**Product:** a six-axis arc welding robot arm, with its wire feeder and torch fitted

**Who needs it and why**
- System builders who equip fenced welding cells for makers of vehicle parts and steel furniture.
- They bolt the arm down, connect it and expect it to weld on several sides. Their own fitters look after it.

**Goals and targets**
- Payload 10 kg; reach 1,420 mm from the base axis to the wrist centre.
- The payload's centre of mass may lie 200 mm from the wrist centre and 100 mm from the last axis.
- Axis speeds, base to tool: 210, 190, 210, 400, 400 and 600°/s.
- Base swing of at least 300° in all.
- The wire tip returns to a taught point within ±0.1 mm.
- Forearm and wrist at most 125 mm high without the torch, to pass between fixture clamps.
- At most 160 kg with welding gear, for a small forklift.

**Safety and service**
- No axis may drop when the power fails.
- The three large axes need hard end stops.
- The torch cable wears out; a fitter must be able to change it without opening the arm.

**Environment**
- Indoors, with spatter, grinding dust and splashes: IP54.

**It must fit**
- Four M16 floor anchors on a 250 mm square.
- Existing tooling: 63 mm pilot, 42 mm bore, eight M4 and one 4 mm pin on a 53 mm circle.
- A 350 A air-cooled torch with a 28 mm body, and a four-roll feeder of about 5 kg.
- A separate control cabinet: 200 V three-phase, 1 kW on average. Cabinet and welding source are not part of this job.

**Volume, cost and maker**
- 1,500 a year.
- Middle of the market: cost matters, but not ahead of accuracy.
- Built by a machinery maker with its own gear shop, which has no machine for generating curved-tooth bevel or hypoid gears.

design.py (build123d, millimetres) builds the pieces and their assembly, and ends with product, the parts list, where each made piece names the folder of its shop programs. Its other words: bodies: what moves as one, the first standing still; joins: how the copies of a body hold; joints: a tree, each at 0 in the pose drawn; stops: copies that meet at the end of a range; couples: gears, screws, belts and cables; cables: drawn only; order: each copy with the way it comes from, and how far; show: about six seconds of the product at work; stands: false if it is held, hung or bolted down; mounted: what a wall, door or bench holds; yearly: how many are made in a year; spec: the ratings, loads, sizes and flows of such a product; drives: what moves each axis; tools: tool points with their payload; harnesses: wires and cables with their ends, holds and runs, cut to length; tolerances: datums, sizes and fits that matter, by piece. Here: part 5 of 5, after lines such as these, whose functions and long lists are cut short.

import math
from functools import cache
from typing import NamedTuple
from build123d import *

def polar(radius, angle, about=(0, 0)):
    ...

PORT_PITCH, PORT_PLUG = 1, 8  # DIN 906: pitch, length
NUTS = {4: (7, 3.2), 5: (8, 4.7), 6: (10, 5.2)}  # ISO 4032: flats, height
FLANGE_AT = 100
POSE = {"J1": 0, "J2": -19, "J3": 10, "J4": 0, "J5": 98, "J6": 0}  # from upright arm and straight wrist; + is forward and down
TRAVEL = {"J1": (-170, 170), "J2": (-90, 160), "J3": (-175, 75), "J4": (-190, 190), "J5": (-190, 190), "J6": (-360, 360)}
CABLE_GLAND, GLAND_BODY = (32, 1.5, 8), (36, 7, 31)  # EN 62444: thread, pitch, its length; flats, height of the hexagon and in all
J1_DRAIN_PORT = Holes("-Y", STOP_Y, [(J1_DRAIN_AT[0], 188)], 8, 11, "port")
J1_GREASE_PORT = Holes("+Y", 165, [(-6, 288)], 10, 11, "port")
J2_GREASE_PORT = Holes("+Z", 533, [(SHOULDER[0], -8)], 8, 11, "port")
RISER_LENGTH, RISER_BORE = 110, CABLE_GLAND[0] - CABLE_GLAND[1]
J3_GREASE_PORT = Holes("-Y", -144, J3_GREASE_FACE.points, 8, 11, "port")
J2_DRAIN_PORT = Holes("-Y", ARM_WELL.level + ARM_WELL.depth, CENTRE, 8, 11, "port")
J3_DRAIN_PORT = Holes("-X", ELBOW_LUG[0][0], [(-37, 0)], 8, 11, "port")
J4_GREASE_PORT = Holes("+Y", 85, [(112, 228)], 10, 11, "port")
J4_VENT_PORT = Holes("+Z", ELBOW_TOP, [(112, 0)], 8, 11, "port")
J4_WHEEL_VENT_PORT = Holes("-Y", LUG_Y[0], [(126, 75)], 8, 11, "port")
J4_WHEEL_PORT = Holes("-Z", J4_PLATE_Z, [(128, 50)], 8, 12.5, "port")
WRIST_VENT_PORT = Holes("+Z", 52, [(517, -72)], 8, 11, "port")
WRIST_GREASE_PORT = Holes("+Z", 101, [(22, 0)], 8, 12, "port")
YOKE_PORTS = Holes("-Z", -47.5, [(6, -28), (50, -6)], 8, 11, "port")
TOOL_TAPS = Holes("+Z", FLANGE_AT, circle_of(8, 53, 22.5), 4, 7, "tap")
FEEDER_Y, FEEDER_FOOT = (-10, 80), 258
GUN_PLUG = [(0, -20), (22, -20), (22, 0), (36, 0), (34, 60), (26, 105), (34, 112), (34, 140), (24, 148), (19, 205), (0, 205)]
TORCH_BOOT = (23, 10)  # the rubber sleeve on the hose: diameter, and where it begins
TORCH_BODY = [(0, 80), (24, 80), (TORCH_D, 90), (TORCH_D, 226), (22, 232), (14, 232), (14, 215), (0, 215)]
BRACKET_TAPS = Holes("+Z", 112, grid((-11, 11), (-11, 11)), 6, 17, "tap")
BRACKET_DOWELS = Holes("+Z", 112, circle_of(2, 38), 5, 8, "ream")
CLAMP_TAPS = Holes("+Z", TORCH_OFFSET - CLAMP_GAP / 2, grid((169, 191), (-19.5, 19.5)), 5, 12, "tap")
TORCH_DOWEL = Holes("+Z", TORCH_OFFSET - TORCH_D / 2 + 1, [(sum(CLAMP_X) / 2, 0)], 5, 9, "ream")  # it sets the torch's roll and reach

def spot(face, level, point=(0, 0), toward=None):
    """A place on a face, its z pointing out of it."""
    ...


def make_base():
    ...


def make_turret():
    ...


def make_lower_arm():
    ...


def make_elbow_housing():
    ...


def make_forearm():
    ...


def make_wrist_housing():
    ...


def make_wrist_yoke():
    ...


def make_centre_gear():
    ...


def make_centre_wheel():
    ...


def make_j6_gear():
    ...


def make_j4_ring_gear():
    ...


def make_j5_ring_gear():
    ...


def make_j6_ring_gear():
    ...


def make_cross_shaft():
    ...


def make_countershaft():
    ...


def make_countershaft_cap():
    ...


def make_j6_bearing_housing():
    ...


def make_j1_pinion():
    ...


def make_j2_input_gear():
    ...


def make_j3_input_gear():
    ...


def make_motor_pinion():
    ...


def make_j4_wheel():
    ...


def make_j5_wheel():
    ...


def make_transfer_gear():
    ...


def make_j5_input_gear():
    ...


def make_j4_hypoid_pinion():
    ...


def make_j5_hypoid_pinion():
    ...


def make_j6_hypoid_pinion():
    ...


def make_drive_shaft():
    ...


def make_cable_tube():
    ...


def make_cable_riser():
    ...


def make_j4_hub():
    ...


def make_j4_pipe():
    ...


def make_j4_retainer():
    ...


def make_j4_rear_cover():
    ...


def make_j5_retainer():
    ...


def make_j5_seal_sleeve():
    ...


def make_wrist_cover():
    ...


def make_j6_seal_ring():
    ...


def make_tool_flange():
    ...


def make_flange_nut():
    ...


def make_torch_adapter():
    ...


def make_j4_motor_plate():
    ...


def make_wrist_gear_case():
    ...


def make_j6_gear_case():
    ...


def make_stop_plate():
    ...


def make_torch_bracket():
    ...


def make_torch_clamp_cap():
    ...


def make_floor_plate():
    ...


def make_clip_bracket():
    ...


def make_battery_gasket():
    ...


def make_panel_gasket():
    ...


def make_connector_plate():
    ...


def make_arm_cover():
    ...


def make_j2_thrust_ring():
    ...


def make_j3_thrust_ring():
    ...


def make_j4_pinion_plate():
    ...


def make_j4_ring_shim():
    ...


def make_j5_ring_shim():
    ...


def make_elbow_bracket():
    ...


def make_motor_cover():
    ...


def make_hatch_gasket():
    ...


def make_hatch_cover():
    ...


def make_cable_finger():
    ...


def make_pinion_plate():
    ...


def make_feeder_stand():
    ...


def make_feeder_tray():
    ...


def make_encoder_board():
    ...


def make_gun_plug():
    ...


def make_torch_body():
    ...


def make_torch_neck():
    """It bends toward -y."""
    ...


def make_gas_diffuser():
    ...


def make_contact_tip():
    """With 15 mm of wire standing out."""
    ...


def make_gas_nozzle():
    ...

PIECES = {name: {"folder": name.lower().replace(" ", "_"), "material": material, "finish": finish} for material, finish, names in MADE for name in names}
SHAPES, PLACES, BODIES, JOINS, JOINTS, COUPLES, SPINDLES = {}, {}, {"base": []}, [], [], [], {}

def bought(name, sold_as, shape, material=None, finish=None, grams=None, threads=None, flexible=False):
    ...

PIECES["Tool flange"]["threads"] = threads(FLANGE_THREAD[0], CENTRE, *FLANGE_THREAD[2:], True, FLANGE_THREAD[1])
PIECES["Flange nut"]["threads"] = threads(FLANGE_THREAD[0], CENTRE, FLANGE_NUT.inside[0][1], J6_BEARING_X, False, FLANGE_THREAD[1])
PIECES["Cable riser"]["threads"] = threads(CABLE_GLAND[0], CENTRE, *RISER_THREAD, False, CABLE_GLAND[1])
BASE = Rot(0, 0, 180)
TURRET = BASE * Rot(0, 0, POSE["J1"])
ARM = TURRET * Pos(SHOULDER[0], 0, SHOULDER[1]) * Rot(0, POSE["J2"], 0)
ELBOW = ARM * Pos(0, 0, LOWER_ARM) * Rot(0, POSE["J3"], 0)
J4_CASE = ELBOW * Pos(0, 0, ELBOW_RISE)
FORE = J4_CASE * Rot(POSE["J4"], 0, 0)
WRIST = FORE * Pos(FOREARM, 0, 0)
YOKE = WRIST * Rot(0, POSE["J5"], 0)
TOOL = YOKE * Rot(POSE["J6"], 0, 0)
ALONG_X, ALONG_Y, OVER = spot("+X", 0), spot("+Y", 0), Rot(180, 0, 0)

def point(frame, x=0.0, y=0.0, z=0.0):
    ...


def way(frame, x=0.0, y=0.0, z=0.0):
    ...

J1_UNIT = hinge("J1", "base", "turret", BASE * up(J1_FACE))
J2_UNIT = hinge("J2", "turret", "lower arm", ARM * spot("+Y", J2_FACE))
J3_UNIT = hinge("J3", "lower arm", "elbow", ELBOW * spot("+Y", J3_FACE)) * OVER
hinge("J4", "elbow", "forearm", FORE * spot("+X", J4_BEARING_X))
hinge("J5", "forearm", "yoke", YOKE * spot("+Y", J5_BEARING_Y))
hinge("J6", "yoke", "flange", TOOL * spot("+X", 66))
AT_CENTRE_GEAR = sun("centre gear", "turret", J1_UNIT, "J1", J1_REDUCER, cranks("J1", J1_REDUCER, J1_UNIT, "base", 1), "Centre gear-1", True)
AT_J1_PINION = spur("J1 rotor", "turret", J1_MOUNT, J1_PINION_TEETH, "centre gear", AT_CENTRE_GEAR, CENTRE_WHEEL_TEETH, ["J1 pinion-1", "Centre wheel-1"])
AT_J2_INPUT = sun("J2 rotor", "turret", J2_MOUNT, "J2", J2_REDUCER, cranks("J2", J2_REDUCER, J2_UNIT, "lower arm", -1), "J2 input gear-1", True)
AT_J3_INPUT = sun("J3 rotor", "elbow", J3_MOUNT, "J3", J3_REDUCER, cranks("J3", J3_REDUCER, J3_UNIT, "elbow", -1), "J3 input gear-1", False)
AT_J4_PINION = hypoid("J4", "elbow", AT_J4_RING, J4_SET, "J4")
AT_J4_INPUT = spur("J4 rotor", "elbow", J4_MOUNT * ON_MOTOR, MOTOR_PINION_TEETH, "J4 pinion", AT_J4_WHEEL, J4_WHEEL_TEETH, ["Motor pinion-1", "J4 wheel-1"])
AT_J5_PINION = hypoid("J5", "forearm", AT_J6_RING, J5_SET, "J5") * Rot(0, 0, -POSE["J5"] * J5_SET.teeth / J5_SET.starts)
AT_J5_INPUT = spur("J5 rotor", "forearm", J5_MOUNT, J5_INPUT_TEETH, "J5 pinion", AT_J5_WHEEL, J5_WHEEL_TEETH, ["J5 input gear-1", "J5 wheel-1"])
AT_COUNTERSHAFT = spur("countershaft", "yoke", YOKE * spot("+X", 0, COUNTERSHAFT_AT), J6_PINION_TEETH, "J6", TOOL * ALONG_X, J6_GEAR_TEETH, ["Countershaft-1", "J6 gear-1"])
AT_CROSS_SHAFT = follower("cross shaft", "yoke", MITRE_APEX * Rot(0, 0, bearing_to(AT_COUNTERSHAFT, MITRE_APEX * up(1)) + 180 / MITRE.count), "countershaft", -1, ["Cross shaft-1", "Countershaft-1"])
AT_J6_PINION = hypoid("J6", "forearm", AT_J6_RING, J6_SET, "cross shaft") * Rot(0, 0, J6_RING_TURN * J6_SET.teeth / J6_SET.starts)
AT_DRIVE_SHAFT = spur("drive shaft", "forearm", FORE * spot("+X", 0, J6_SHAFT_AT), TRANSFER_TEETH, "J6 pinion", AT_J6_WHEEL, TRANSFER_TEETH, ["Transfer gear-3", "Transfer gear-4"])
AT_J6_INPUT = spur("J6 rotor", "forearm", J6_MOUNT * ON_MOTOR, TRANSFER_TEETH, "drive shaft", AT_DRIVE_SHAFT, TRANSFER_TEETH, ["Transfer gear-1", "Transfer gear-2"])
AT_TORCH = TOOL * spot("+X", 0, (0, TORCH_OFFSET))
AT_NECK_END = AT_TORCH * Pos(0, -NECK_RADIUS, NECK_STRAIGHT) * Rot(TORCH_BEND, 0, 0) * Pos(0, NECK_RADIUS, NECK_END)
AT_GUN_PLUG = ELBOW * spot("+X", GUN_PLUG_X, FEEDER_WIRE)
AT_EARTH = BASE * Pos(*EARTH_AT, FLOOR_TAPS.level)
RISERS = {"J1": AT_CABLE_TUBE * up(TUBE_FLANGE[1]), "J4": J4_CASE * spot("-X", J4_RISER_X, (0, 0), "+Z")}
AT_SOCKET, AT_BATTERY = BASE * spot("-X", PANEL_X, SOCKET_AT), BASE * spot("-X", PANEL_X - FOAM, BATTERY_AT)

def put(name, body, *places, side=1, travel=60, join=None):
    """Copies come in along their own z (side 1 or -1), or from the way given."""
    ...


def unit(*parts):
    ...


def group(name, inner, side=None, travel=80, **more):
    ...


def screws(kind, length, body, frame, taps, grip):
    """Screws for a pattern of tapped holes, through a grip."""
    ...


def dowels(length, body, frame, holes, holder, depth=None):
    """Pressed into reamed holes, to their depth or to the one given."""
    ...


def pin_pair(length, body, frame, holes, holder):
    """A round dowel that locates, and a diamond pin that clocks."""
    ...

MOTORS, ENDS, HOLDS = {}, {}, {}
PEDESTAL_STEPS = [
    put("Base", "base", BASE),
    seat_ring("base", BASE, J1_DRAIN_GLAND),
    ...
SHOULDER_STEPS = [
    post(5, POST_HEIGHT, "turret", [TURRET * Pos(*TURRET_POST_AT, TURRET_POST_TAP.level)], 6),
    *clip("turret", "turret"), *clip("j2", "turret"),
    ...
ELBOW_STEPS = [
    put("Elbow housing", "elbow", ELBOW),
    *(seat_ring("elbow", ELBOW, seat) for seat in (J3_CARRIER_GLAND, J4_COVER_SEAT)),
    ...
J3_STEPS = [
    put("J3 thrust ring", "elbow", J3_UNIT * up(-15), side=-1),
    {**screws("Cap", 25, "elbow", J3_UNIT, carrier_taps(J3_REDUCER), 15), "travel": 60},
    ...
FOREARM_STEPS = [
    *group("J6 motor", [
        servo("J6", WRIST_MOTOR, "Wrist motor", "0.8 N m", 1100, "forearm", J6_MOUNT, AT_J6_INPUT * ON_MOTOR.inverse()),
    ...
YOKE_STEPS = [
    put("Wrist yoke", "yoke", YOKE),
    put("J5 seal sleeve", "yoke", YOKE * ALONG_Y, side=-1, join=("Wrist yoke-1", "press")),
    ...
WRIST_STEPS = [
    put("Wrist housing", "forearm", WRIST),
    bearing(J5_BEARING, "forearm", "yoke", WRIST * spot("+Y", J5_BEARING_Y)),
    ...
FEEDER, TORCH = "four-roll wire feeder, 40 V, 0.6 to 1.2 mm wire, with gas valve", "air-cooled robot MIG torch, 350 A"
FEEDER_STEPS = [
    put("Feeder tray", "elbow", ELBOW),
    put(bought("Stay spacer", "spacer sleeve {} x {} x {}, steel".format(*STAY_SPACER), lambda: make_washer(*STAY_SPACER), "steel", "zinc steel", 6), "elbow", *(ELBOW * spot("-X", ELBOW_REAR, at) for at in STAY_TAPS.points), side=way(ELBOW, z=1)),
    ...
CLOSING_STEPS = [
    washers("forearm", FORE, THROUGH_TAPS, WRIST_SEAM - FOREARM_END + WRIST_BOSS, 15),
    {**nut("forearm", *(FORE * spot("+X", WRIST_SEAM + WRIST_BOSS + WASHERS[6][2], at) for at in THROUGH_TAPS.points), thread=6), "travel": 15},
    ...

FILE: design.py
TORCH_STEPS = [
    put("Torch adapter", "flange", TOOL * ALONG_X),
    screws("Cap", 12, "flange", TOOL * ALONG_X, TOOL_TAPS, 6.5),
    *pin_pair(16, "flange", TOOL * ALONG_X, BRACKET_DOWELS, "Torch adapter-1"),
    put("Torch bracket", "flange", TOOL, side=way(TOOL, x=1)),
    screws("Cap", 25, "flange", TOOL * ALONG_X, BRACKET_TAPS, 11.5),
    dowels(12, "flange", TOOL, TORCH_DOWEL, "Torch bracket-1"),
    unit(
        put(bought("Torch body", TORCH, make_torch_body, "PA6-GF30", "black plastic", 420), "flange", AT_TORCH, side=way(TOOL, z=1)),
        put(bought("Torch neck", TORCH, make_torch_neck, "copper", "black plastic", 90), "flange", AT_TORCH),
        put(bought("Gas diffuser", TORCH, make_gas_diffuser, "brass C360", "brass", 90), "flange", AT_NECK_END),
        put(bought("Contact tip", TORCH, make_contact_tip, "copper", "copper", 20), "flange", AT_NECK_END),
        put(bought("Gas nozzle", TORCH, make_gas_nozzle, "copper", "blackened steel", 70), "flange", AT_NECK_END),
    ),
    put("Torch clamp cap", "flange", TOOL, join=("Torch body-1", "clamp")),
    screws("Cap", 30, "flange", TOOL, CLAMP_TAPS, 21.5),
    put(bought("Gun plug", "power pin and strain relief of the torch cable", make_gun_plug, "PA6-GF30", "black plastic", 300), "elbow", AT_GUN_PLUG, travel=30, join=("Feeder drive-1", "press")),  # a slip fit that the bush's own screw clamps
]

ORDER = [
    *group("pedestal", PEDESTAL_STEPS, [0, 0, 1]),
    *SHOULDER_STEPS,
    *group("elbow", ELBOW_STEPS, way(ELBOW, y=1)),
    *J3_STEPS,
    *FOREARM_STEPS,
    *group("wrist", WRIST_STEPS, way(FORE, x=1)),
    *CLOSING_STEPS,
    *TORCH_STEPS,
]

# ---------------------------------------------------------------- wiring
# All supplies come from the controller's cabinet, through the connector on the base:
#   motors    200 V three-phase from the six servo amplifiers: J1 12 A, J2 13.5 A, J3 6 A (0.67 N m/A: 184 V at J2's top speed), J4 to J6 1.5 A, all at stall; power leads
#   brakes    24 V, 0.3 to 0.8 A each, from the brake outputs; two cores of each power lead
#   encoders  5 V, 0.6 A in all, and a twisted data pair each to the axis card, by way of the encoder board; encoder cables
#   screens   each drain wire has a pin at both ends; the board earths them through its four posts, and passes them on to the controller
#   backup    6 V from four cells, through the board's fuse and diode, keeps the turn counts
#   feeder    40 V, 2.5 A for its motor, 24 V for its gas valve, its tachometer and the arc's sense lead, from the welding supply; feeder cable
#   earth     one core to each motor's frame, one to a stud of its own on the floor plate, which lies bare on the base
# The cabinet fuses each supply. The stop buttons on cabinet and pendant open the amplifiers' contactor and the brake supply.
# The phases of J1 to J3 are single fine-stranded wires, which bear 780 degrees a metre or more. The thin cores are twisted in twos, threes and fours,
# and only the data pairs have a screen and a jacket; no such set is over 2.5 across, and each bears 720 degrees a metre.
# Closed sleeves cover them; only in J1 and J4 they lie loose and straight along the axis, so that each twists by itself:
#   J1   170 degrees in the 365 mm from the base's clip to the gland, 470 a metre; they fill 28% of the narrowest bore
#   J4   190 degrees in the 430 mm from the gland to the finger, 440 a metre, or 690 if only the 275 mm on the axis count
# The wires go through the glands with bare contacts, toward the base and toward the hatch, where their housings go on; then the glands are potted.
# J6's sockets lie under closed casting, so its motor goes in with two short leads plugged on, which meet the arm's harness under the hatch.

ENCODER_NETS = {axis: ("ENC_5V", "GND", f"{axis}_SD_P", f"{axis}_SD_N", "BACKUP", "SCREEN") for axis in POSE}
ENCODER_SUPPLY = ("ENC_5V", "GND", "BACKUP")
ARM_PINS = [net for nets in ENCODER_NETS.values() for net in nets]
CONTROLLER_PINS = ["+5V", "GND", *(net for nets in ENCODER_NETS.values() for net in nets[2:4]), "+5V", "GND", "SCREEN"]
POWER_WIRES = {"J1": (2.5, 12, 0.25, 0.8), "J2": (2.5, 13.5, 0.25, 0.8), "J3": (0.75, 6, 0.25, 0.8), **dict.fromkeys(("J4", "J5", "J6"), (0.25, 1.5, 0.14, 0.3))}  # mm2 and amps, of phases and of brake
MAIN_AXES = ("J1", "J2")  # their phases and earths are on the 16 A module
THIN_WIRES = {0.14: 0.89, 0.25: 1.05, 0.34: 1.16}  # mm2, and the wire across
FEED_CORES = [["FEED", "37", "1", "brown", 2.5], ["FEED_0V", "38", "2", "white", 2.5]]
VALVE_CORES = [["GAS", "39", "3", "blue", 0.3], ["GAS_0V", "40", "4", "black", 0.3], ["TACHO_5V", "1", "5", "red", 0.05], ["ARC_SENSE", "41", "8", "violet", 0]]
TACHO_CORES = [["TACHO_0V", "2", "6", "black", 0.05], ["TACHO", "3", "7", "yellow", 0], ["TACHO_SCREEN", "4", "9", "grey", 0]]
J6_PAIRS = {"power": ("Micro-Fit 2x3", 388), "encoder": ("Nano-Fit 2x3", 400)}  # the inline plugs, and their place along the forearm


def twisted(start, end, section, cores):
    d = THIN_WIRES[section] * (1 + 1 / math.sin(math.pi / len(cores)))
    return {"kind": f"{len(cores)}x{section} robot cable of twisted cores without a jacket, flex PTFE 600 V", "d": round(d, 1), "from": start, "to": end, "cores": cores}


def screened_pair(start, end, cores):
    """Two cores and the screen's drain wire."""
    return {"kind": "3x0.14 screened twisted-pair robot cable, PTFE", "d": 2.4, "from": start, "to": end, "cores": cores}


def numbered(lines, first):
    """Net, pin at the start, pin on the motor, colour, amps."""
    return [[net, str(first + pin), str(pin), *rest] for pin, (net, *rest) in enumerate(lines, 1)]


def power_cores(axis, start):
    _, amps, _, brake = POWER_WIRES[axis]
    lines = [(f"{axis}_U", "red", amps), (f"{axis}_V", "white", amps), (f"{axis}_W", "black", amps), ("PE", "green-yellow", 0), (f"{axis}_BRAKE", "brown", brake), (f"{axis}_BRAKE_0V", "blue", brake)]
    return numbered(lines, {"power": 6, "main": 4, "inline": 0}[start] * list(POSE).index(axis))


def phase_wires(axis):
    start = "main" if axis in MAIN_AXES else "power"
    return [[net, f"{start}.{a}", f"{axis} power.{b}", f"{POWER_WIRES[axis][0]} mm2 flex PTFE 600 V {colour}", amps] for net, a, b, colour, amps in power_cores(axis, start)[:4]]


def power_cables(axis, start="power"):
    """The brake's pair, and a small motor's phases and earth."""
    (section, _, brake_section, _), cores = POWER_WIRES[axis], power_cores(axis, start)
    return [twisted(start, f"{axis} power", size, some) for size, some in ((section, cores[:4]), (brake_section, cores[4:])) if size in THIN_WIRES]


def encoder_cables(axis, start="board out"):
    """The three supply lines, and the data pair."""
    lines = zip(ENCODER_NETS[axis], ("red", "black", "green", "yellow", "orange", "grey"), (0.1, 0.1, 0, 0, 0, 0))
    cores, end = numbered(lines, 6 * list(POSE).index(axis) if start == "board out" else 0), f"{axis} encoder"
    return [twisted(start, end, 0.14, [core for core in cores if core[0] in ENCODER_SUPPLY]), screened_pair(start, end, [core for core in cores if core[0] not in ENCODER_SUPPLY])]


def inline(line, side):
    """One half of a J6 lead's plug pair, which lies on the finger."""
    by, x = J6_PAIRS[line]
    return {"on": "Cable finger-1", "by": by, "at": point(FORE, x, -27, 0), "out": way(FORE, z=side), "row": way(FORE, x=1)}


def j6_lead(line, way_there, cables):
    plug = f"J6 {line}"
    return {"name": f"{plug} lead", "after": ENDS["J6 encoder"]["drawn"], "ends": {"inline": inline(line, -1), plug: ENDS[plug]}, "runs": [{"via": [plug, *way_there, "inline"], "cover": "sleeve"}], "cables": cables}


def led(frame, *points):
    return [point(frame, *at) for at in points]


def module(y, pins, amps):
    return {"on": "Connector plate-1", "drawn": "Robot connector-1", "by": f"heavy-duty {pins}", "at": point(AT_SOCKET, 0, y, -12), "out": way(AT_SOCKET, z=-1), "amps": amps, "mm2": 2.5, "fitted_in_place": True}

LAST_PLUG = ENDS["J5 encoder"]["drawn"]
HARNESSES = [
    {
        "name": "Arm",
        "after": LAST_PLUG,
        "ends": {
            "power": module(20, 42, 10),
            "main": module(-10, 8, 16),
            "board out": {"board": "Encoder board-1", "ref": "J2", "fitted_in_place": True},
            "earth": {"on": "Nut M5-3", "by": "ring M5", "at": point(AT_EARTH, z=NUTS[5][1]), "out": way(BASE, y=1), "row": [0, 0, 1]},
            "feeder": {"on": "Feeder case-1", "by": "M17 9", "at": point(ELBOW, -10, FEEDER_Y[0], 292), "out": way(ELBOW, y=-1), "amps": 5},
            **ENDS,
            **{f"J6 {line}": {**inline(line, 1), "mates": f"J6 {line} lead.inline", "fitted_in_place": True} for line in J6_PAIRS},
        },
        "holds": {
            **{name: hold for name, hold in HOLDS.items() if name != "hoses"},
            "fork": {"at": point(RISERS["J1"], z=RISER_LENGTH + GLAND_BODY[2] + 14), "along": [0, 0, 1]},
            "j1 riser": {"tie": "Cable riser-1", "at": point(TURRET, *polar(24, 130), 405), "along": [0, 0, 1]},
            "j4 riser": {"tie": "Cable riser-2", "at": point(J4_CASE, -52, *polar(24, 160)), "along": way(J4_CASE, x=1)},
            "finger": {"tie": "Cable finger-1", "at": point(FORE, 357, -29.5, 22), "along": way(FORE, x=1)},
        },
        "runs": [
            {"via": ["power", 185, *led(BASE, (-75, 15, 75), (-35, 4, 26)), "base"], "cover": "sleeve"},
            {"via": ["main", 210, *led(BASE, (-75, -5, 70), (-35, -10, 26)), "base"], "cover": "sleeve"},
            ["power", 190, *led(BASE, (-80, 50, 70), (-55, 55, 30)), "earth"],
            {"via": ["board out", 205, *led(BASE, (-5, 38, 80), (-42, 24, 75), (-32, 12, 28)), "base"], "cover": "sleeve"},
            ["base", 390, *led(BASE, (6, 0, 130), (0, 0, 200), (0, 0, 310)), "J1 gland"],
            {"via": ["J1 gland", 26, "fork"], "cover": "shrink"},
            *({"via": via, "cover": "sleeve"} for via in (
                ["fork", 170, *led(TURRET, (-14, 8, 499), (-40, 20, 484), (-30, 22, 445)), "j1 riser"],
                ["fork", 118, *led(TURRET, (-20, 2, 502), (-56, 30, 496)), "J1 encoder"],
                ["fork", 240, *led(TURRET, (22, 12, 496), (46, 22, 440), (50, 22, 375)), "j2"],
                ["fork", 265, *led(TURRET, (-20, -20, 499), (-42, -42, 450), (-15, -42, 385)), "turret"],
                ["j1 riser", 190, *led(TURRET, (-38, 28, 376), (-84, 74, 380)), "J1 power"],
                ["j2", 102, "J2 power"],
                ["j2", 195, *led(TURRET, (160, 45, 360), (172, 95, 372)), "J2 encoder"],
                ["turret", 420, *led(TURRET, (28, -190, 368), (65, -238, 440)), *led(ARM, (-25, -205, 110)), "arm foot"],
                ["arm head", 400, *led(ARM, (-32, -198, 520), (-52, -205, 615)), *led(ELBOW, (0, -172, 92)), "elbow"],
                ["elbow", 150, *led(ELBOW, (52, -76, 120), (15, -60, 126)), "shelf"],
                ["elbow", 280, *led(ELBOW, (50, -78, 150), (10, -100, 230), (-10, -85, 288)), "feeder"],
                ["shelf", 205, *led(ELBOW, (-70, -45, 90), (-68, -15, 25)), "J3 power"],
                ["shelf", 265, *led(ELBOW, (-66, -52, 85), (-60, -20, 0), (-56, 50, -16)), "J3 encoder"],
                ["shelf", 108, *led(ELBOW, (-60, -22, 124), (-52, 6, 112)), "j4"],
                ["j4", 180, *led(ELBOW, (-28, 6, 54), (40, -16, 44)), "J4 power"],
                ["j4", 182, *led(ELBOW, (-28, 0, 53), (40, -18, 46), (68, -15, 25)), "J4 encoder"],
                ["elbow", 235, *led(ELBOW, (48, -90, 128), (28, -70, 185), (-8, -34, 208)), "j4 riser"],
                ["j4 riser", 165, *led(ELBOW, (-85, -28, 222), (-122, -24, 232), (-138, -10, 212), (-120, 0, 200)), "J4 gland"],
                ["finger", 41, "J6 power"],
                ["finger", 55, "J6 encoder"],
                ["finger", 95, *led(FORE, (400, -26, 32)), "J5 power"],
                ["finger", 70, *led(FORE, (385, -19, 14)), "J5 encoder"],
            )),
            {"via": ["arm foot", 235, "arm head"], "cover": "sleeve", "in": "Arm cover-1"},
            ["J4 gland", 460, *led(FORE, (60, 0, 0), (200, 0, 0), (280, -20, 22)), "finger"],
        ],
        "wires": [["PE", "power.42", "earth.1", "1.5 mm2 green-yellow"], *(wire for axis in POSE if POWER_WIRES[axis][0] not in THIN_WIRES for wire in phase_wires(axis))],
        "cables": [
            *(cable for axis in POSE for cable in (*power_cables(axis), *encoder_cables(axis))),
            twisted("power", "feeder", 0.34, FEED_CORES), twisted("power", "feeder", 0.25, VALVE_CORES), screened_pair("power", "feeder", TACHO_CORES),
        ],
    },
    j6_lead("power", [78, *led(FORE, (368, -26, -28))], power_cables("J6", "inline")),
    j6_lead("encoder", [115, *led(FORE, (376, -27, -38))], encoder_cables("J6", "inline")),
    {
        "name": "Signal",
        "after": LAST_PLUG,
        "ends": {"signal": module(-30, 17, 5), "board in": {"board": "Encoder board-1", "ref": "J1"}},
        "runs": [["signal", 240, *led(BASE, (-70, 45, 150), (-5, 62, 110)), "board in"]],
        "cables": [{
            "kind": "17x0.14 screened twisted-pair cable", "d": 7, "from": "signal", "to": "board in",
            "cores": [[net, str(pin), str(pin), {"+5V": "red", "GND": "black", "SCREEN": "grey"}.get(net, "green" if pin % 2 else "yellow"), 0.3 * (net in ("+5V", "GND"))] for pin, net in enumerate(CONTROLLER_PINS, 1)],
        }],
    },
    {
        "name": "Battery",
        "after": LAST_PLUG,
        "ends": {"box": {"on": "Battery box-1", "by": "JST XH 2", "at": point(AT_BATTERY, z=-6), "out": way(AT_BATTERY, z=-1), "row": way(AT_BATTERY, x=1)}, "board": {"board": "Encoder board-1", "ref": "J3"}},
        "runs": [{"via": ["box", 250, *led(BASE, (-95, -35, 135), (-50, 20, 140), (-22, 46, 80)), "board"], "cover": "twisted"}],
        "wires": [["+6V", "box.1", "board.1", "AWG24 red", 0.01], ["GND", "box.2", "board.2", "AWG24 black", 0.01]],
    },
]

# The torch's hose, with the wire's liner, gas and current, is bought with the torch. A side-mounted torch and its hose meet the forearm
# well inside the bare wrist's ranges, and a cell's programs keep them clear; the hose is drawn as a free cable
TORCH_HOSE = {
    "d": 15,
    "finish": "black rubber",
    "through": [
        ["elbow", point(AT_GUN_PLUG, z=GUN_PLUG[-1][1]), way(AT_GUN_PLUG, z=1)],
        ["elbow", point(ELBOW, 372, 23, 311), way(ELBOW, 1, 0, 0.1)],
        ["forearm", point(FORE, 672, 10, 171), way(FORE, x=1)],
        ["flange", point(AT_TORCH, z=TORCH_BOOT[1]), way(AT_TORCH, z=1)],
    ],
}
HOSE_BOOT = {"d": TORCH_BOOT[0], "finish": "black rubber", "through": [["flange", point(AT_TORCH, z=z), way(AT_TORCH, z=1)] for z in (TORCH_BOOT[1], TORCH_BODY[0][1])]}


def placed(name, shape=None):
    """Every copy of a piece; a bought one's shape stands in the parts list."""
    shape = shape or SHAPES[name]()
    return [place * shape for place in PLACES[name]]


if __name__ == "__main__":
    assembly = Compound(children=[
        *placed("Base", make_base()),  # Base
        *placed("Stop plate", make_stop_plate()),  # Stop plate
        *placed("Turret", make_turret()),  # Turret
        *placed("Centre gear", make_centre_gear()),  # Centre gear
        *placed("Centre wheel", make_centre_wheel()),  # Centre wheel
        *placed("Cable tube", make_cable_tube()),  # Cable tube
        *placed("Cable riser", make_cable_riser()),  # Cable riser
        *placed("Floor plate", make_floor_plate()),  # Floor plate
        *placed("Encoder board", make_encoder_board()),  # Encoder board
        *placed("Clip bracket", make_clip_bracket()),  # Clip bracket
        *placed("J1 pinion", make_j1_pinion()),  # J1 pinion
        *placed("Lower arm", make_lower_arm()),  # Lower arm
        *placed("J2 thrust ring", make_j2_thrust_ring()),  # J2 thrust ring
        *placed("J2 input gear", make_j2_input_gear()),  # J2 input gear
        *placed("Elbow housing", make_elbow_housing()),  # Elbow housing
        *placed("J4 hub", make_j4_hub()),  # J4 hub
        *placed("J4 pipe", make_j4_pipe()),  # J4 pipe
        *placed("J4 retainer", make_j4_retainer()),  # J4 retainer
        *placed("J4 ring shim", make_j4_ring_shim()),  # J4 ring shim
        *placed("J4 ring gear", make_j4_ring_gear()),  # J4 ring gear
        *placed("Forearm", make_forearm()),  # Forearm
        *placed("J4 hypoid pinion", make_j4_hypoid_pinion()),  # J4 hypoid pinion
        *placed("J4 pinion plate", make_j4_pinion_plate()),  # J4 pinion plate
        *placed("J4 wheel", make_j4_wheel()),  # J4 wheel
        *placed("J4 motor plate", make_j4_motor_plate()),  # J4 motor plate
        *placed("Motor pinion", make_motor_pinion()),  # Motor pinion
        *placed("J4 rear cover", make_j4_rear_cover()),  # J4 rear cover
        *placed("Elbow bracket", make_elbow_bracket()),  # Elbow bracket
        *placed("J3 thrust ring", make_j3_thrust_ring()),  # J3 thrust ring
        *placed("J3 input gear", make_j3_input_gear()),  # J3 input gear
        *placed("Transfer gear", make_transfer_gear()),  # Transfer gear
        *placed("J6 gear case", make_j6_gear_case()),  # J6 gear case
        *placed("Cable finger", make_cable_finger()),  # Cable finger
        *placed("Drive shaft", make_drive_shaft()),  # Drive shaft
        *placed("Wrist gear case", make_wrist_gear_case()),  # Wrist gear case
        *placed("J5 input gear", make_j5_input_gear()),  # J5 input gear
        *placed("Wrist yoke", make_wrist_yoke()),  # Wrist yoke
        *placed("J5 seal sleeve", make_j5_seal_sleeve()),  # J5 seal sleeve
        *placed("Countershaft", make_countershaft()),  # Countershaft
        *placed("Countershaft cap", make_countershaft_cap()),  # Countershaft cap
        *placed("Cross shaft", make_cross_shaft()),  # Cross shaft
        *placed("J6 seal ring", make_j6_seal_ring()),  # J6 seal ring
        *placed("Tool flange", make_tool_flange()),  # Tool flange
        *placed("Flange nut", make_flange_nut()),  # Flange nut
        *placed("J6 gear", make_j6_gear()),  # J6 gear
        *placed("J6 bearing housing", make_j6_bearing_housing()),  # J6 bearing housing
        *placed("Wrist housing", make_wrist_housing()),  # Wrist housing
        *placed("J5 retainer", make_j5_retainer()),  # J5 retainer
        *placed("J5 ring shim", make_j5_ring_shim()),  # J5 ring shim
        *placed("J5 ring gear", make_j5_ring_gear()),  # J5 ring gear
        *placed("J6 ring gear", make_j6_ring_gear()),  # J6 ring gear
        *placed("J5 hypoid pinion", make_j5_hypoid_pinion()),  # J5 hypoid pinion
        *placed("J6 hypoid pinion", make_j6_hypoid_pinion()),  # J6 hypoid pinion
        *placed("Pinion plate", make_pinion_plate()),  # Pinion plate
        *placed("J5 wheel", make_j5_wheel()),  # J5 wheel
        *placed("Wrist cover", make_wrist_cover()),  # Wrist cover
        *placed("Feeder tray", make_feeder_tray()),  # Feeder tray
        *placed("Feeder stand", make_feeder_stand()),  # Feeder stand
        *placed("Panel gasket", make_panel_gasket()),  # Panel gasket
        *placed("Connector plate", make_connector_plate()),  # Connector plate
        *placed("Battery gasket", make_battery_gasket()),  # Battery gasket
        *placed("Arm cover", make_arm_cover()),  # Arm cover
        *placed("Motor cover", make_motor_cover()),  # Motor cover
        *placed("Hatch gasket", make_hatch_gasket()),  # Hatch gasket
        *placed("Hatch cover", make_hatch_cover()),  # Hatch cover
        *placed("Torch adapter", make_torch_adapter()),  # Torch adapter
        *placed("Torch bracket", make_torch_bracket()),  # Torch bracket
        *placed("Torch clamp cap", make_torch_clamp_cap()),  # Torch clamp cap
        *placed("Angular contact bearing 7201 b 12 x 32 x 10 inner ring"),  # Angular contact bearing 7201 b 12 x 32 x 10 inner ring
        *placed("Angular contact bearing 7201 b 12 x 32 x 10 outer ring"),  # Angular contact bearing 7201 b 12 x 32 x 10 outer ring
        *placed("Angular contact bearing 7901 12 x 24 x 6 inner ring"),  # Angular contact bearing 7901 12 x 24 x 6 inner ring
        *placed("Angular contact bearing 7901 12 x 24 x 6 outer ring"),  # Angular contact bearing 7901 12 x 24 x 6 outer ring
        *placed("Angular contact bearing 7902 15 x 28 x 7 inner ring"),  # Angular contact bearing 7902 15 x 28 x 7 inner ring
        *placed("Angular contact bearing 7902 15 x 28 x 7 outer ring"),  # Angular contact bearing 7902 15 x 28 x 7 outer ring
        *placed("Backup cell"),  # Backup cell
        *placed("Ball bearing 6810 50 x 65 x 7 inner ring"),  # Ball bearing 6810 50 x 65 x 7 inner ring
        *placed("Ball bearing 6810 50 x 65 x 7 outer ring"),  # Ball bearing 6810 50 x 65 x 7 outer ring
        *placed("Battery box"),  # Battery box
        *placed("Battery lid"),  # Battery lid
        *placed("Bearing 6001 inner ring"),  # Bearing 6001 inner ring
        *placed("Bearing 6001 outer ring"),  # Bearing 6001 outer ring
        *placed("Bearing 688 inner ring"),  # Bearing 688 inner ring
        *placed("Bearing 688 outer ring"),  # Bearing 688 outer ring
        *placed("Bearing 698 inner ring"),  # Bearing 698 inner ring
        *placed("Bearing 698 outer ring"),  # Bearing 698 outer ring
        *placed("Button screw M3x6"),  # Button screw M3x6
        *placed("Button screw M3x8"),  # Button screw M3x8
        *placed("Button screw M4x10"),  # Button screw M4x10
        *placed("Button screw M4x12"),  # Button screw M4x12
        *placed("Button screw M4x14"),  # Button screw M4x14
        *placed("Button screw M4x8"),  # Button screw M4x8
        *placed("Button screw M5x10"),  # Button screw M5x10
        *placed("Button screw M5x12"),  # Button screw M5x12
        *placed("Button screw M5x16"),  # Button screw M5x16
        *placed("Button screw M5x8"),  # Button screw M5x8
        *placed("Cable clip 13"),  # Cable clip 13
        *placed("Cable clip 16"),  # Cable clip 16
        *placed("Cable clip 25"),  # Cable clip 25
        *placed("Cable clip 6"),  # Cable clip 6
        *placed("Cable clip 9"),  # Cable clip 9
        *placed("Cable guide"),  # Cable guide
        *placed("Cap screw M10x35"),  # Cap screw M10x35
        *placed("Cap screw M12x30"),  # Cap screw M12x30
        *placed("Cap screw M3x10"),  # Cap screw M3x10
        *placed("Cap screw M3x40"),  # Cap screw M3x40
        *placed("Cap screw M3x8"),  # Cap screw M3x8
        *placed("Cap screw M4x12"),  # Cap screw M4x12
        *placed("Cap screw M4x16"),  # Cap screw M4x16
        *placed("Cap screw M4x35"),  # Cap screw M4x35
        *placed("Cap screw M5x12"),  # Cap screw M5x12
        *placed("Cap screw M5x20"),  # Cap screw M5x20
        *placed("Cap screw M5x25"),  # Cap screw M5x25
        *placed("Cap screw M5x30"),  # Cap screw M5x30
        *placed("Cap screw M5x35"),  # Cap screw M5x35
        *placed("Cap screw M5x70"),  # Cap screw M5x70
        *placed("Cap screw M6x12"),  # Cap screw M6x12
        *placed("Cap screw M6x16"),  # Cap screw M6x16
        *placed("Cap screw M6x20"),  # Cap screw M6x20
        *placed("Cap screw M6x25"),  # Cap screw M6x25
        *placed("Cap screw M6x30"),  # Cap screw M6x30
        *placed("Cap screw M6x35"),  # Cap screw M6x35
        *placed("Cap screw M6x45"),  # Cap screw M6x45
        *placed("Cap screw M6x55"),  # Cap screw M6x55
        *placed("Cap screw M8x25"),  # Cap screw M8x25
        *placed("Cap screw M8x35"),  # Cap screw M8x35
        *placed("Contact tip"),  # Contact tip
        *placed("Core plug"),  # Core plug
        *placed("Crossed roller bearing 50 x 66 x 8 inner ring"),  # Crossed roller bearing 50 x 66 x 8 inner ring
        *placed("Crossed roller bearing 50 x 66 x 8 outer ring"),  # Crossed roller bearing 50 x 66 x 8 outer ring
        *placed("Crossed roller bearing 60 x 76 x 8 inner ring"),  # Crossed roller bearing 60 x 76 x 8 inner ring
        *placed("Crossed roller bearing 60 x 76 x 8 outer ring"),  # Crossed roller bearing 60 x 76 x 8 outer ring
        *placed("Crossed roller bearing 80 x 120 x 16 inner ring"),  # Crossed roller bearing 80 x 120 x 16 inner ring
        *placed("Crossed roller bearing 80 x 120 x 16 outer ring"),  # Crossed roller bearing 80 x 120 x 16 outer ring
        *placed("Diamond pin 10x24"),  # Diamond pin 10x24
        *placed("Diamond pin 4x12"),  # Diamond pin 4x12
        *placed("Diamond pin 4x16"),  # Diamond pin 4x16
        *placed("Diamond pin 5x16"),  # Diamond pin 5x16
        *placed("Diamond pin 8x20"),  # Diamond pin 8x20
        *placed("Dowel 4x12"),  # Dowel 4x12
        *placed("Dowel 4x16"),  # Dowel 4x16
        *placed("Dowel 5x12"),  # Dowel 5x12
        *placed("Dowel 5x16"),  # Dowel 5x16
        *placed("Dowel 5x45"),  # Dowel 5x45
        *placed("Drain plug"),  # Drain plug
        *placed("Encoder motor plug"),  # Encoder motor plug
        *placed("Feed rolls"),  # Feed rolls
        *placed("Feeder case"),  # Feeder case
        *placed("Feeder drive"),  # Feeder drive
        *placed("Feeder motor"),  # Feeder motor
        *placed("Gas diffuser"),  # Gas diffuser
        *placed("Gas nozzle"),  # Gas nozzle
        *placed("Gasket sleeve"),  # Gasket sleeve
        *placed("Grease plug M10"),  # Grease plug M10
        *placed("Grease plug M8"),  # Grease plug M8
        *placed("Gun plug"),  # Gun plug
        *placed("J1 cable gland"),  # J1 cable gland
        *placed("J1 motor brake"),  # J1 motor brake
        *placed("J1 motor cap"),  # J1 motor cap
        *placed("J1 motor encoder"),  # J1 motor encoder
        *placed("J1 motor rotor"),  # J1 motor rotor
        *placed("J1 motor stator"),  # J1 motor stator
        *placed("J1 reducer bearing inner ring"),  # J1 reducer bearing inner ring
        *placed("J1 reducer bearing outer ring"),  # J1 reducer bearing outer ring
        *placed("J1 reducer carrier"),  # J1 reducer carrier
        *placed("J1 reducer case"),  # J1 reducer case
        *placed("J1 reducer crank"),  # J1 reducer crank
        *placed("J1 reducer disc A"),  # J1 reducer disc A
        *placed("J1 reducer disc B"),  # J1 reducer disc B
        *placed("J2 motor brake"),  # J2 motor brake
        *placed("J2 motor cap"),  # J2 motor cap
        *placed("J2 motor encoder"),  # J2 motor encoder
        *placed("J2 motor rotor"),  # J2 motor rotor
        *placed("J2 motor stator"),  # J2 motor stator
        *placed("J2 reducer carrier"),  # J2 reducer carrier
        *placed("J2 reducer case"),  # J2 reducer case
        *placed("J2 reducer crank"),  # J2 reducer crank
        *placed("J2 reducer disc A"),  # J2 reducer disc A
        *placed("J2 reducer disc B"),  # J2 reducer disc B
        *placed("J3 motor brake"),  # J3 motor brake
        *placed("J3 motor cap"),  # J3 motor cap
        *placed("J3 motor encoder"),  # J3 motor encoder
        *placed("J3 motor rotor"),  # J3 motor rotor
        *placed("J3 motor stator"),  # J3 motor stator
        *placed("J3 reducer carrier"),  # J3 reducer carrier
        *placed("J3 reducer case"),  # J3 reducer case
        *placed("J3 reducer crank"),  # J3 reducer crank
        *placed("J3 reducer disc A"),  # J3 reducer disc A
        *placed("J3 reducer disc B"),  # J3 reducer disc B
        *placed("J4 cable gland"),  # J4 cable gland
        *placed("J5 motor brake"),  # J5 motor brake
        *placed("J5 motor cap"),  # J5 motor cap
        *placed("J5 motor encoder"),  # J5 motor encoder
        *placed("J5 motor rotor"),  # J5 motor rotor
        *placed("J5 motor stator"),  # J5 motor stator
        *placed("Key 2x2x10"),  # Key 2x2x10
        *placed("Key 3x3x10"),  # Key 3x3x10
        *placed("Key 4x4x10"),  # Key 4x4x10
        *placed("Large motor plug"),  # Large motor plug
        *placed("Lip seal 10 x 18 x 4"),  # Lip seal 10 x 18 x 4
        *placed("Lip seal 10 x 26 x 7"),  # Lip seal 10 x 26 x 7
        *placed("Lip seal 42 x 55 x 7"),  # Lip seal 42 x 55 x 7
        *placed("Lip seal 45 x 52 x 4"),  # Lip seal 45 x 52 x 4
        *placed("Lip seal 45 x 55 x 5"),  # Lip seal 45 x 55 x 5
        *placed("Lip seal 55 x 65 x 5"),  # Lip seal 55 x 65 x 5
        *placed("Lip seal 65 x 75 x 4"),  # Lip seal 65 x 75 x 4
        *placed("Lip seal 90 x 110 x 8"),  # Lip seal 90 x 110 x 8
        *placed("Medium motor plug"),  # Medium motor plug
        *placed("Needle bearing"),  # Needle bearing
        *placed("Nut M4"),  # Nut M4
        *placed("Nut M5"),  # Nut M5
        *placed("Nut M6"),  # Nut M6
        *placed("O-ring 10 x 1.5"),  # O-ring 10 x 1.5
        *placed("O-ring 110 x 1.5"),  # O-ring 110 x 1.5
        *placed("O-ring 114 x 1.5"),  # O-ring 114 x 1.5
        *placed("O-ring 125 x 2"),  # O-ring 125 x 2
        *placed("O-ring 126 x 1.5"),  # O-ring 126 x 1.5
        *placed("O-ring 177 x 2"),  # O-ring 177 x 2
        *placed("O-ring 25.5 x 1.5"),  # O-ring 25.5 x 1.5
        *placed("O-ring 27 x 1.5"),  # O-ring 27 x 1.5
        *placed("O-ring 40 x 1.5"),  # O-ring 40 x 1.5
        *placed("O-ring 44 x 1.5"),  # O-ring 44 x 1.5
        *placed("O-ring 50 x 1.5"),  # O-ring 50 x 1.5
        *placed("O-ring 66 x 1"),  # O-ring 66 x 1
        *placed("O-ring 76 x 1.5"),  # O-ring 76 x 1.5
        *placed("O-ring 77 x 1.5"),  # O-ring 77 x 1.5
        *placed("O-ring 80 x 1.5"),  # O-ring 80 x 1.5
        *placed("O-ring 82 x 1.5"),  # O-ring 82 x 1.5
        *placed("O-ring 95 x 1.5"),  # O-ring 95 x 1.5
        *placed("O-ring 95 x 2"),  # O-ring 95 x 2
        *placed("Pull dowel 6x16"),  # Pull dowel 6x16
        *placed("Robot connector"),  # Robot connector
        *placed("Shim 12 x 18"),  # Shim 12 x 18
        *placed("Shim 17 x 24"),  # Shim 17 x 24
        *placed("Shim 22 x 28"),  # Shim 22 x 28
        *placed("Shim 25 x 32"),  # Shim 25 x 32
        *placed("Shim 36 x 42"),  # Shim 36 x 42
        *placed("Shim 60 x 65"),  # Shim 60 x 65
        *placed("Shim 80 x 90"),  # Shim 80 x 90
        *placed("Small motor plug"),  # Small motor plug
        *placed("Stand-off M3x10"),  # Stand-off M3x10
        *placed("Stand-off M5x20"),  # Stand-off M5x20
        *placed("Stand-off M5x50"),  # Stand-off M5x50
        *placed("Stay spacer"),  # Stay spacer
        *placed("Stop buffer"),  # Stop buffer
        *placed("Stop pin"),  # Stop pin
        *placed("Stud"),  # Stud
        *placed("Taper roller bearing 32004 cone"),  # Taper roller bearing 32004 cone
        *placed("Taper roller bearing 32004 cup"),  # Taper roller bearing 32004 cup
        *placed("Thick washer M3"),  # Thick washer M3
        *placed("Thick washer M4"),  # Thick washer M4
        *placed("Thick washer M5"),  # Thick washer M5
        *placed("Torch body"),  # Torch body
        *placed("Torch neck"),  # Torch neck
        *placed("Washer M6"),  # Washer M6
        *placed("Wave spring"),  # Wave spring
        *placed("Wrist motor brake"),  # Wrist motor brake
        *placed("Wrist motor cap"),  # Wrist motor cap
        *placed("Wrist motor encoder"),  # Wrist motor encoder
        *placed("Wrist motor rotor"),  # Wrist motor rotor
        *placed("Wrist motor stator"),  # Wrist motor stator
    ])

# ---------------------------------------------------------------- the product

# J1 to J6 at every 120 mm of a straight fillet seam, 780 mm out and 720 mm up
SEAM = [(-24.1, 21.5, 1.8, 10.7, -7.3, -26.6), (-16.2, 17.5, 5.8, 12.6, -8.9, -19.2), (-7.8, 15.1, 8, 14.4, -10.7, -11.2), (1.1, 14.5, 8.6, 16, -12.8, -2.8), (9.9, 15.6, 7.6, 17.3, -15.4, 5.4)]
# The hard stops at both ends: degrees beyond the controller's limit, and what meets there
STOPS = {
    "J1": [(1.3, "Stop pin-1", "Stop plate-1"), (0.9, "Stop pin-1", "Stop plate-1")],
    "J2": [(0.8, "Lower arm-1", "Stop buffer-1"), (0.8, "Lower arm-1", "Stop buffer-2")],
    "J3": [(1, "Stop buffer-4", "Lower arm-1"), (1, "Stop buffer-3", "Lower arm-1")],
}


def grease_way(inlet, outlet):
    """From just under a gear room's filling plug to just under its vent plug: each a frame, a port, and which of its holes."""
    start, end = (point(frame * spot(port.face, port.level, port.points[k]), z=-PORT_PLUG - 1) for frame, port, k in (inlet, outlet))
    return {"of": "grease", "bar": 0.5, "in": start, "out": end}


def weld(station, approach):
    """The moves along the seam at a station so many degrees round the base."""
    first, *rest = (dict(zip(POSE, (j1 + station, *others))) for j1, *others in SEAM)
    return [{"move": first, "seconds": approach}, *({"move": move, "seconds": 0.4, "steady": True} for move in rest), {"move": {"J2": 10, "J3": 0}, "seconds": 0.3}]


product = {
    "name": "Six-axis arc welding robot",
    "yearly": 1500,
    "pieces": PIECES,
    "bodies": BODIES,
    "joins": JOINS,
    "joints": JOINTS,
    "stops": [
        {"joint": axis, "at": round(limit + math.copysign(overrun, limit) - POSE[axis], 1), "between": pair}
        for axis, ends in STOPS.items() for limit, (overrun, *pair) in zip(TRAVEL[axis], ends)
    ],
    "couples": COUPLES,
    # Rated: the lesser of what the gearing bears and motor x ratio x efficiency (cycloidal 0.8; hypoid 0.6 at a friction of 0.1, none self-locking).
    # Peak: the amplifier's current limit, set to what reducer, teeth and bearings bear when speeding up.
    "drives": [
        {"joint": axis, "by": MOTORS[axis][3][:2], "rated": rated, "peak": peak, "speed": speed, "brake": True, **({"with": "J5"} if axis == "J6" else {})}
        for axis, rated, peak, speed in (("J1", 680, 1220, 210), ("J2", 570, 1030, 190), ("J3", 250, 490, 210), ("J4", 36, 60, 400), ("J5", 30, 50, 400), ("J6", 14, 24, 600))
    ],
    "tools": [{"on": "Tool flange-1", "at": point(TOOL, FLANGE_AT), "payload_kg": 10}],
    "tolerances": {"together": [["Wrist yoke", "J6 bearing housing"]]},
    "harnesses": HARNESSES,
    "cables": [TORCH_HOSE, HOSE_BOOT],
    # Diamond pins are pressed in with their lands square to the line toward their pilot or round dowel.
    # Cap screws are of class 12.9. Every screw and plug goes in with thread sealant that locks it. Flange sealant goes on the flat faces of J4 hub,
    # J4 motor plate, wrist gear case and J6 bearing housing, and round the floor plate. J6's gear case is packed before its shaft goes in; the other
    # gear rooms are filled on one side of their gears until grease leaves on the other. Sealants and grease are no pieces
    "order": ORDER,
    "show": [*weld(0, 0.6), *weld(140, 1.1), {"move": dict.fromkeys(POSE, 0), "seconds": 1.1}],
    "stands": False,  # four M16 anchors hold it, in a fenced cell
    "mounted": ["Base-1"],
    # 130 kg of robot, and an estimated 10 kg of feeder, brackets, torch and cable
    "spec": {"grams": 140000, "volts": 200, "watts": 1000, "ip": 54, "mates": [["Base-1", "holes 250"], ["Tool flange-1", "PCD 53"]], "flows": [
        grease_way((TURRET, J1_GREASE_PORT, 0), (BASE, J1_DRAIN_PORT, 0)),
        grease_way((TURRET, J2_GREASE_PORT, 0), (ARM, J2_DRAIN_PORT, 0)),
        grease_way((ARM, J3_GREASE_PORT, 0), (ELBOW, J3_DRAIN_PORT, 0)),
        grease_way((ELBOW, J4_GREASE_PORT, 0), (ELBOW, J4_VENT_PORT, 0)),
        grease_way((ELBOW, J4_WHEEL_PORT, 0), (ELBOW, J4_WHEEL_VENT_PORT, 0)),
        grease_way((YOKE, YOKE_PORTS, 0), (YOKE, YOKE_PORTS, 1)),
        grease_way((WRIST * spot("-Y", 0), WRIST_GREASE_PORT, 0), (FORE, WRIST_VENT_PORT, 0)),
    ]},
}
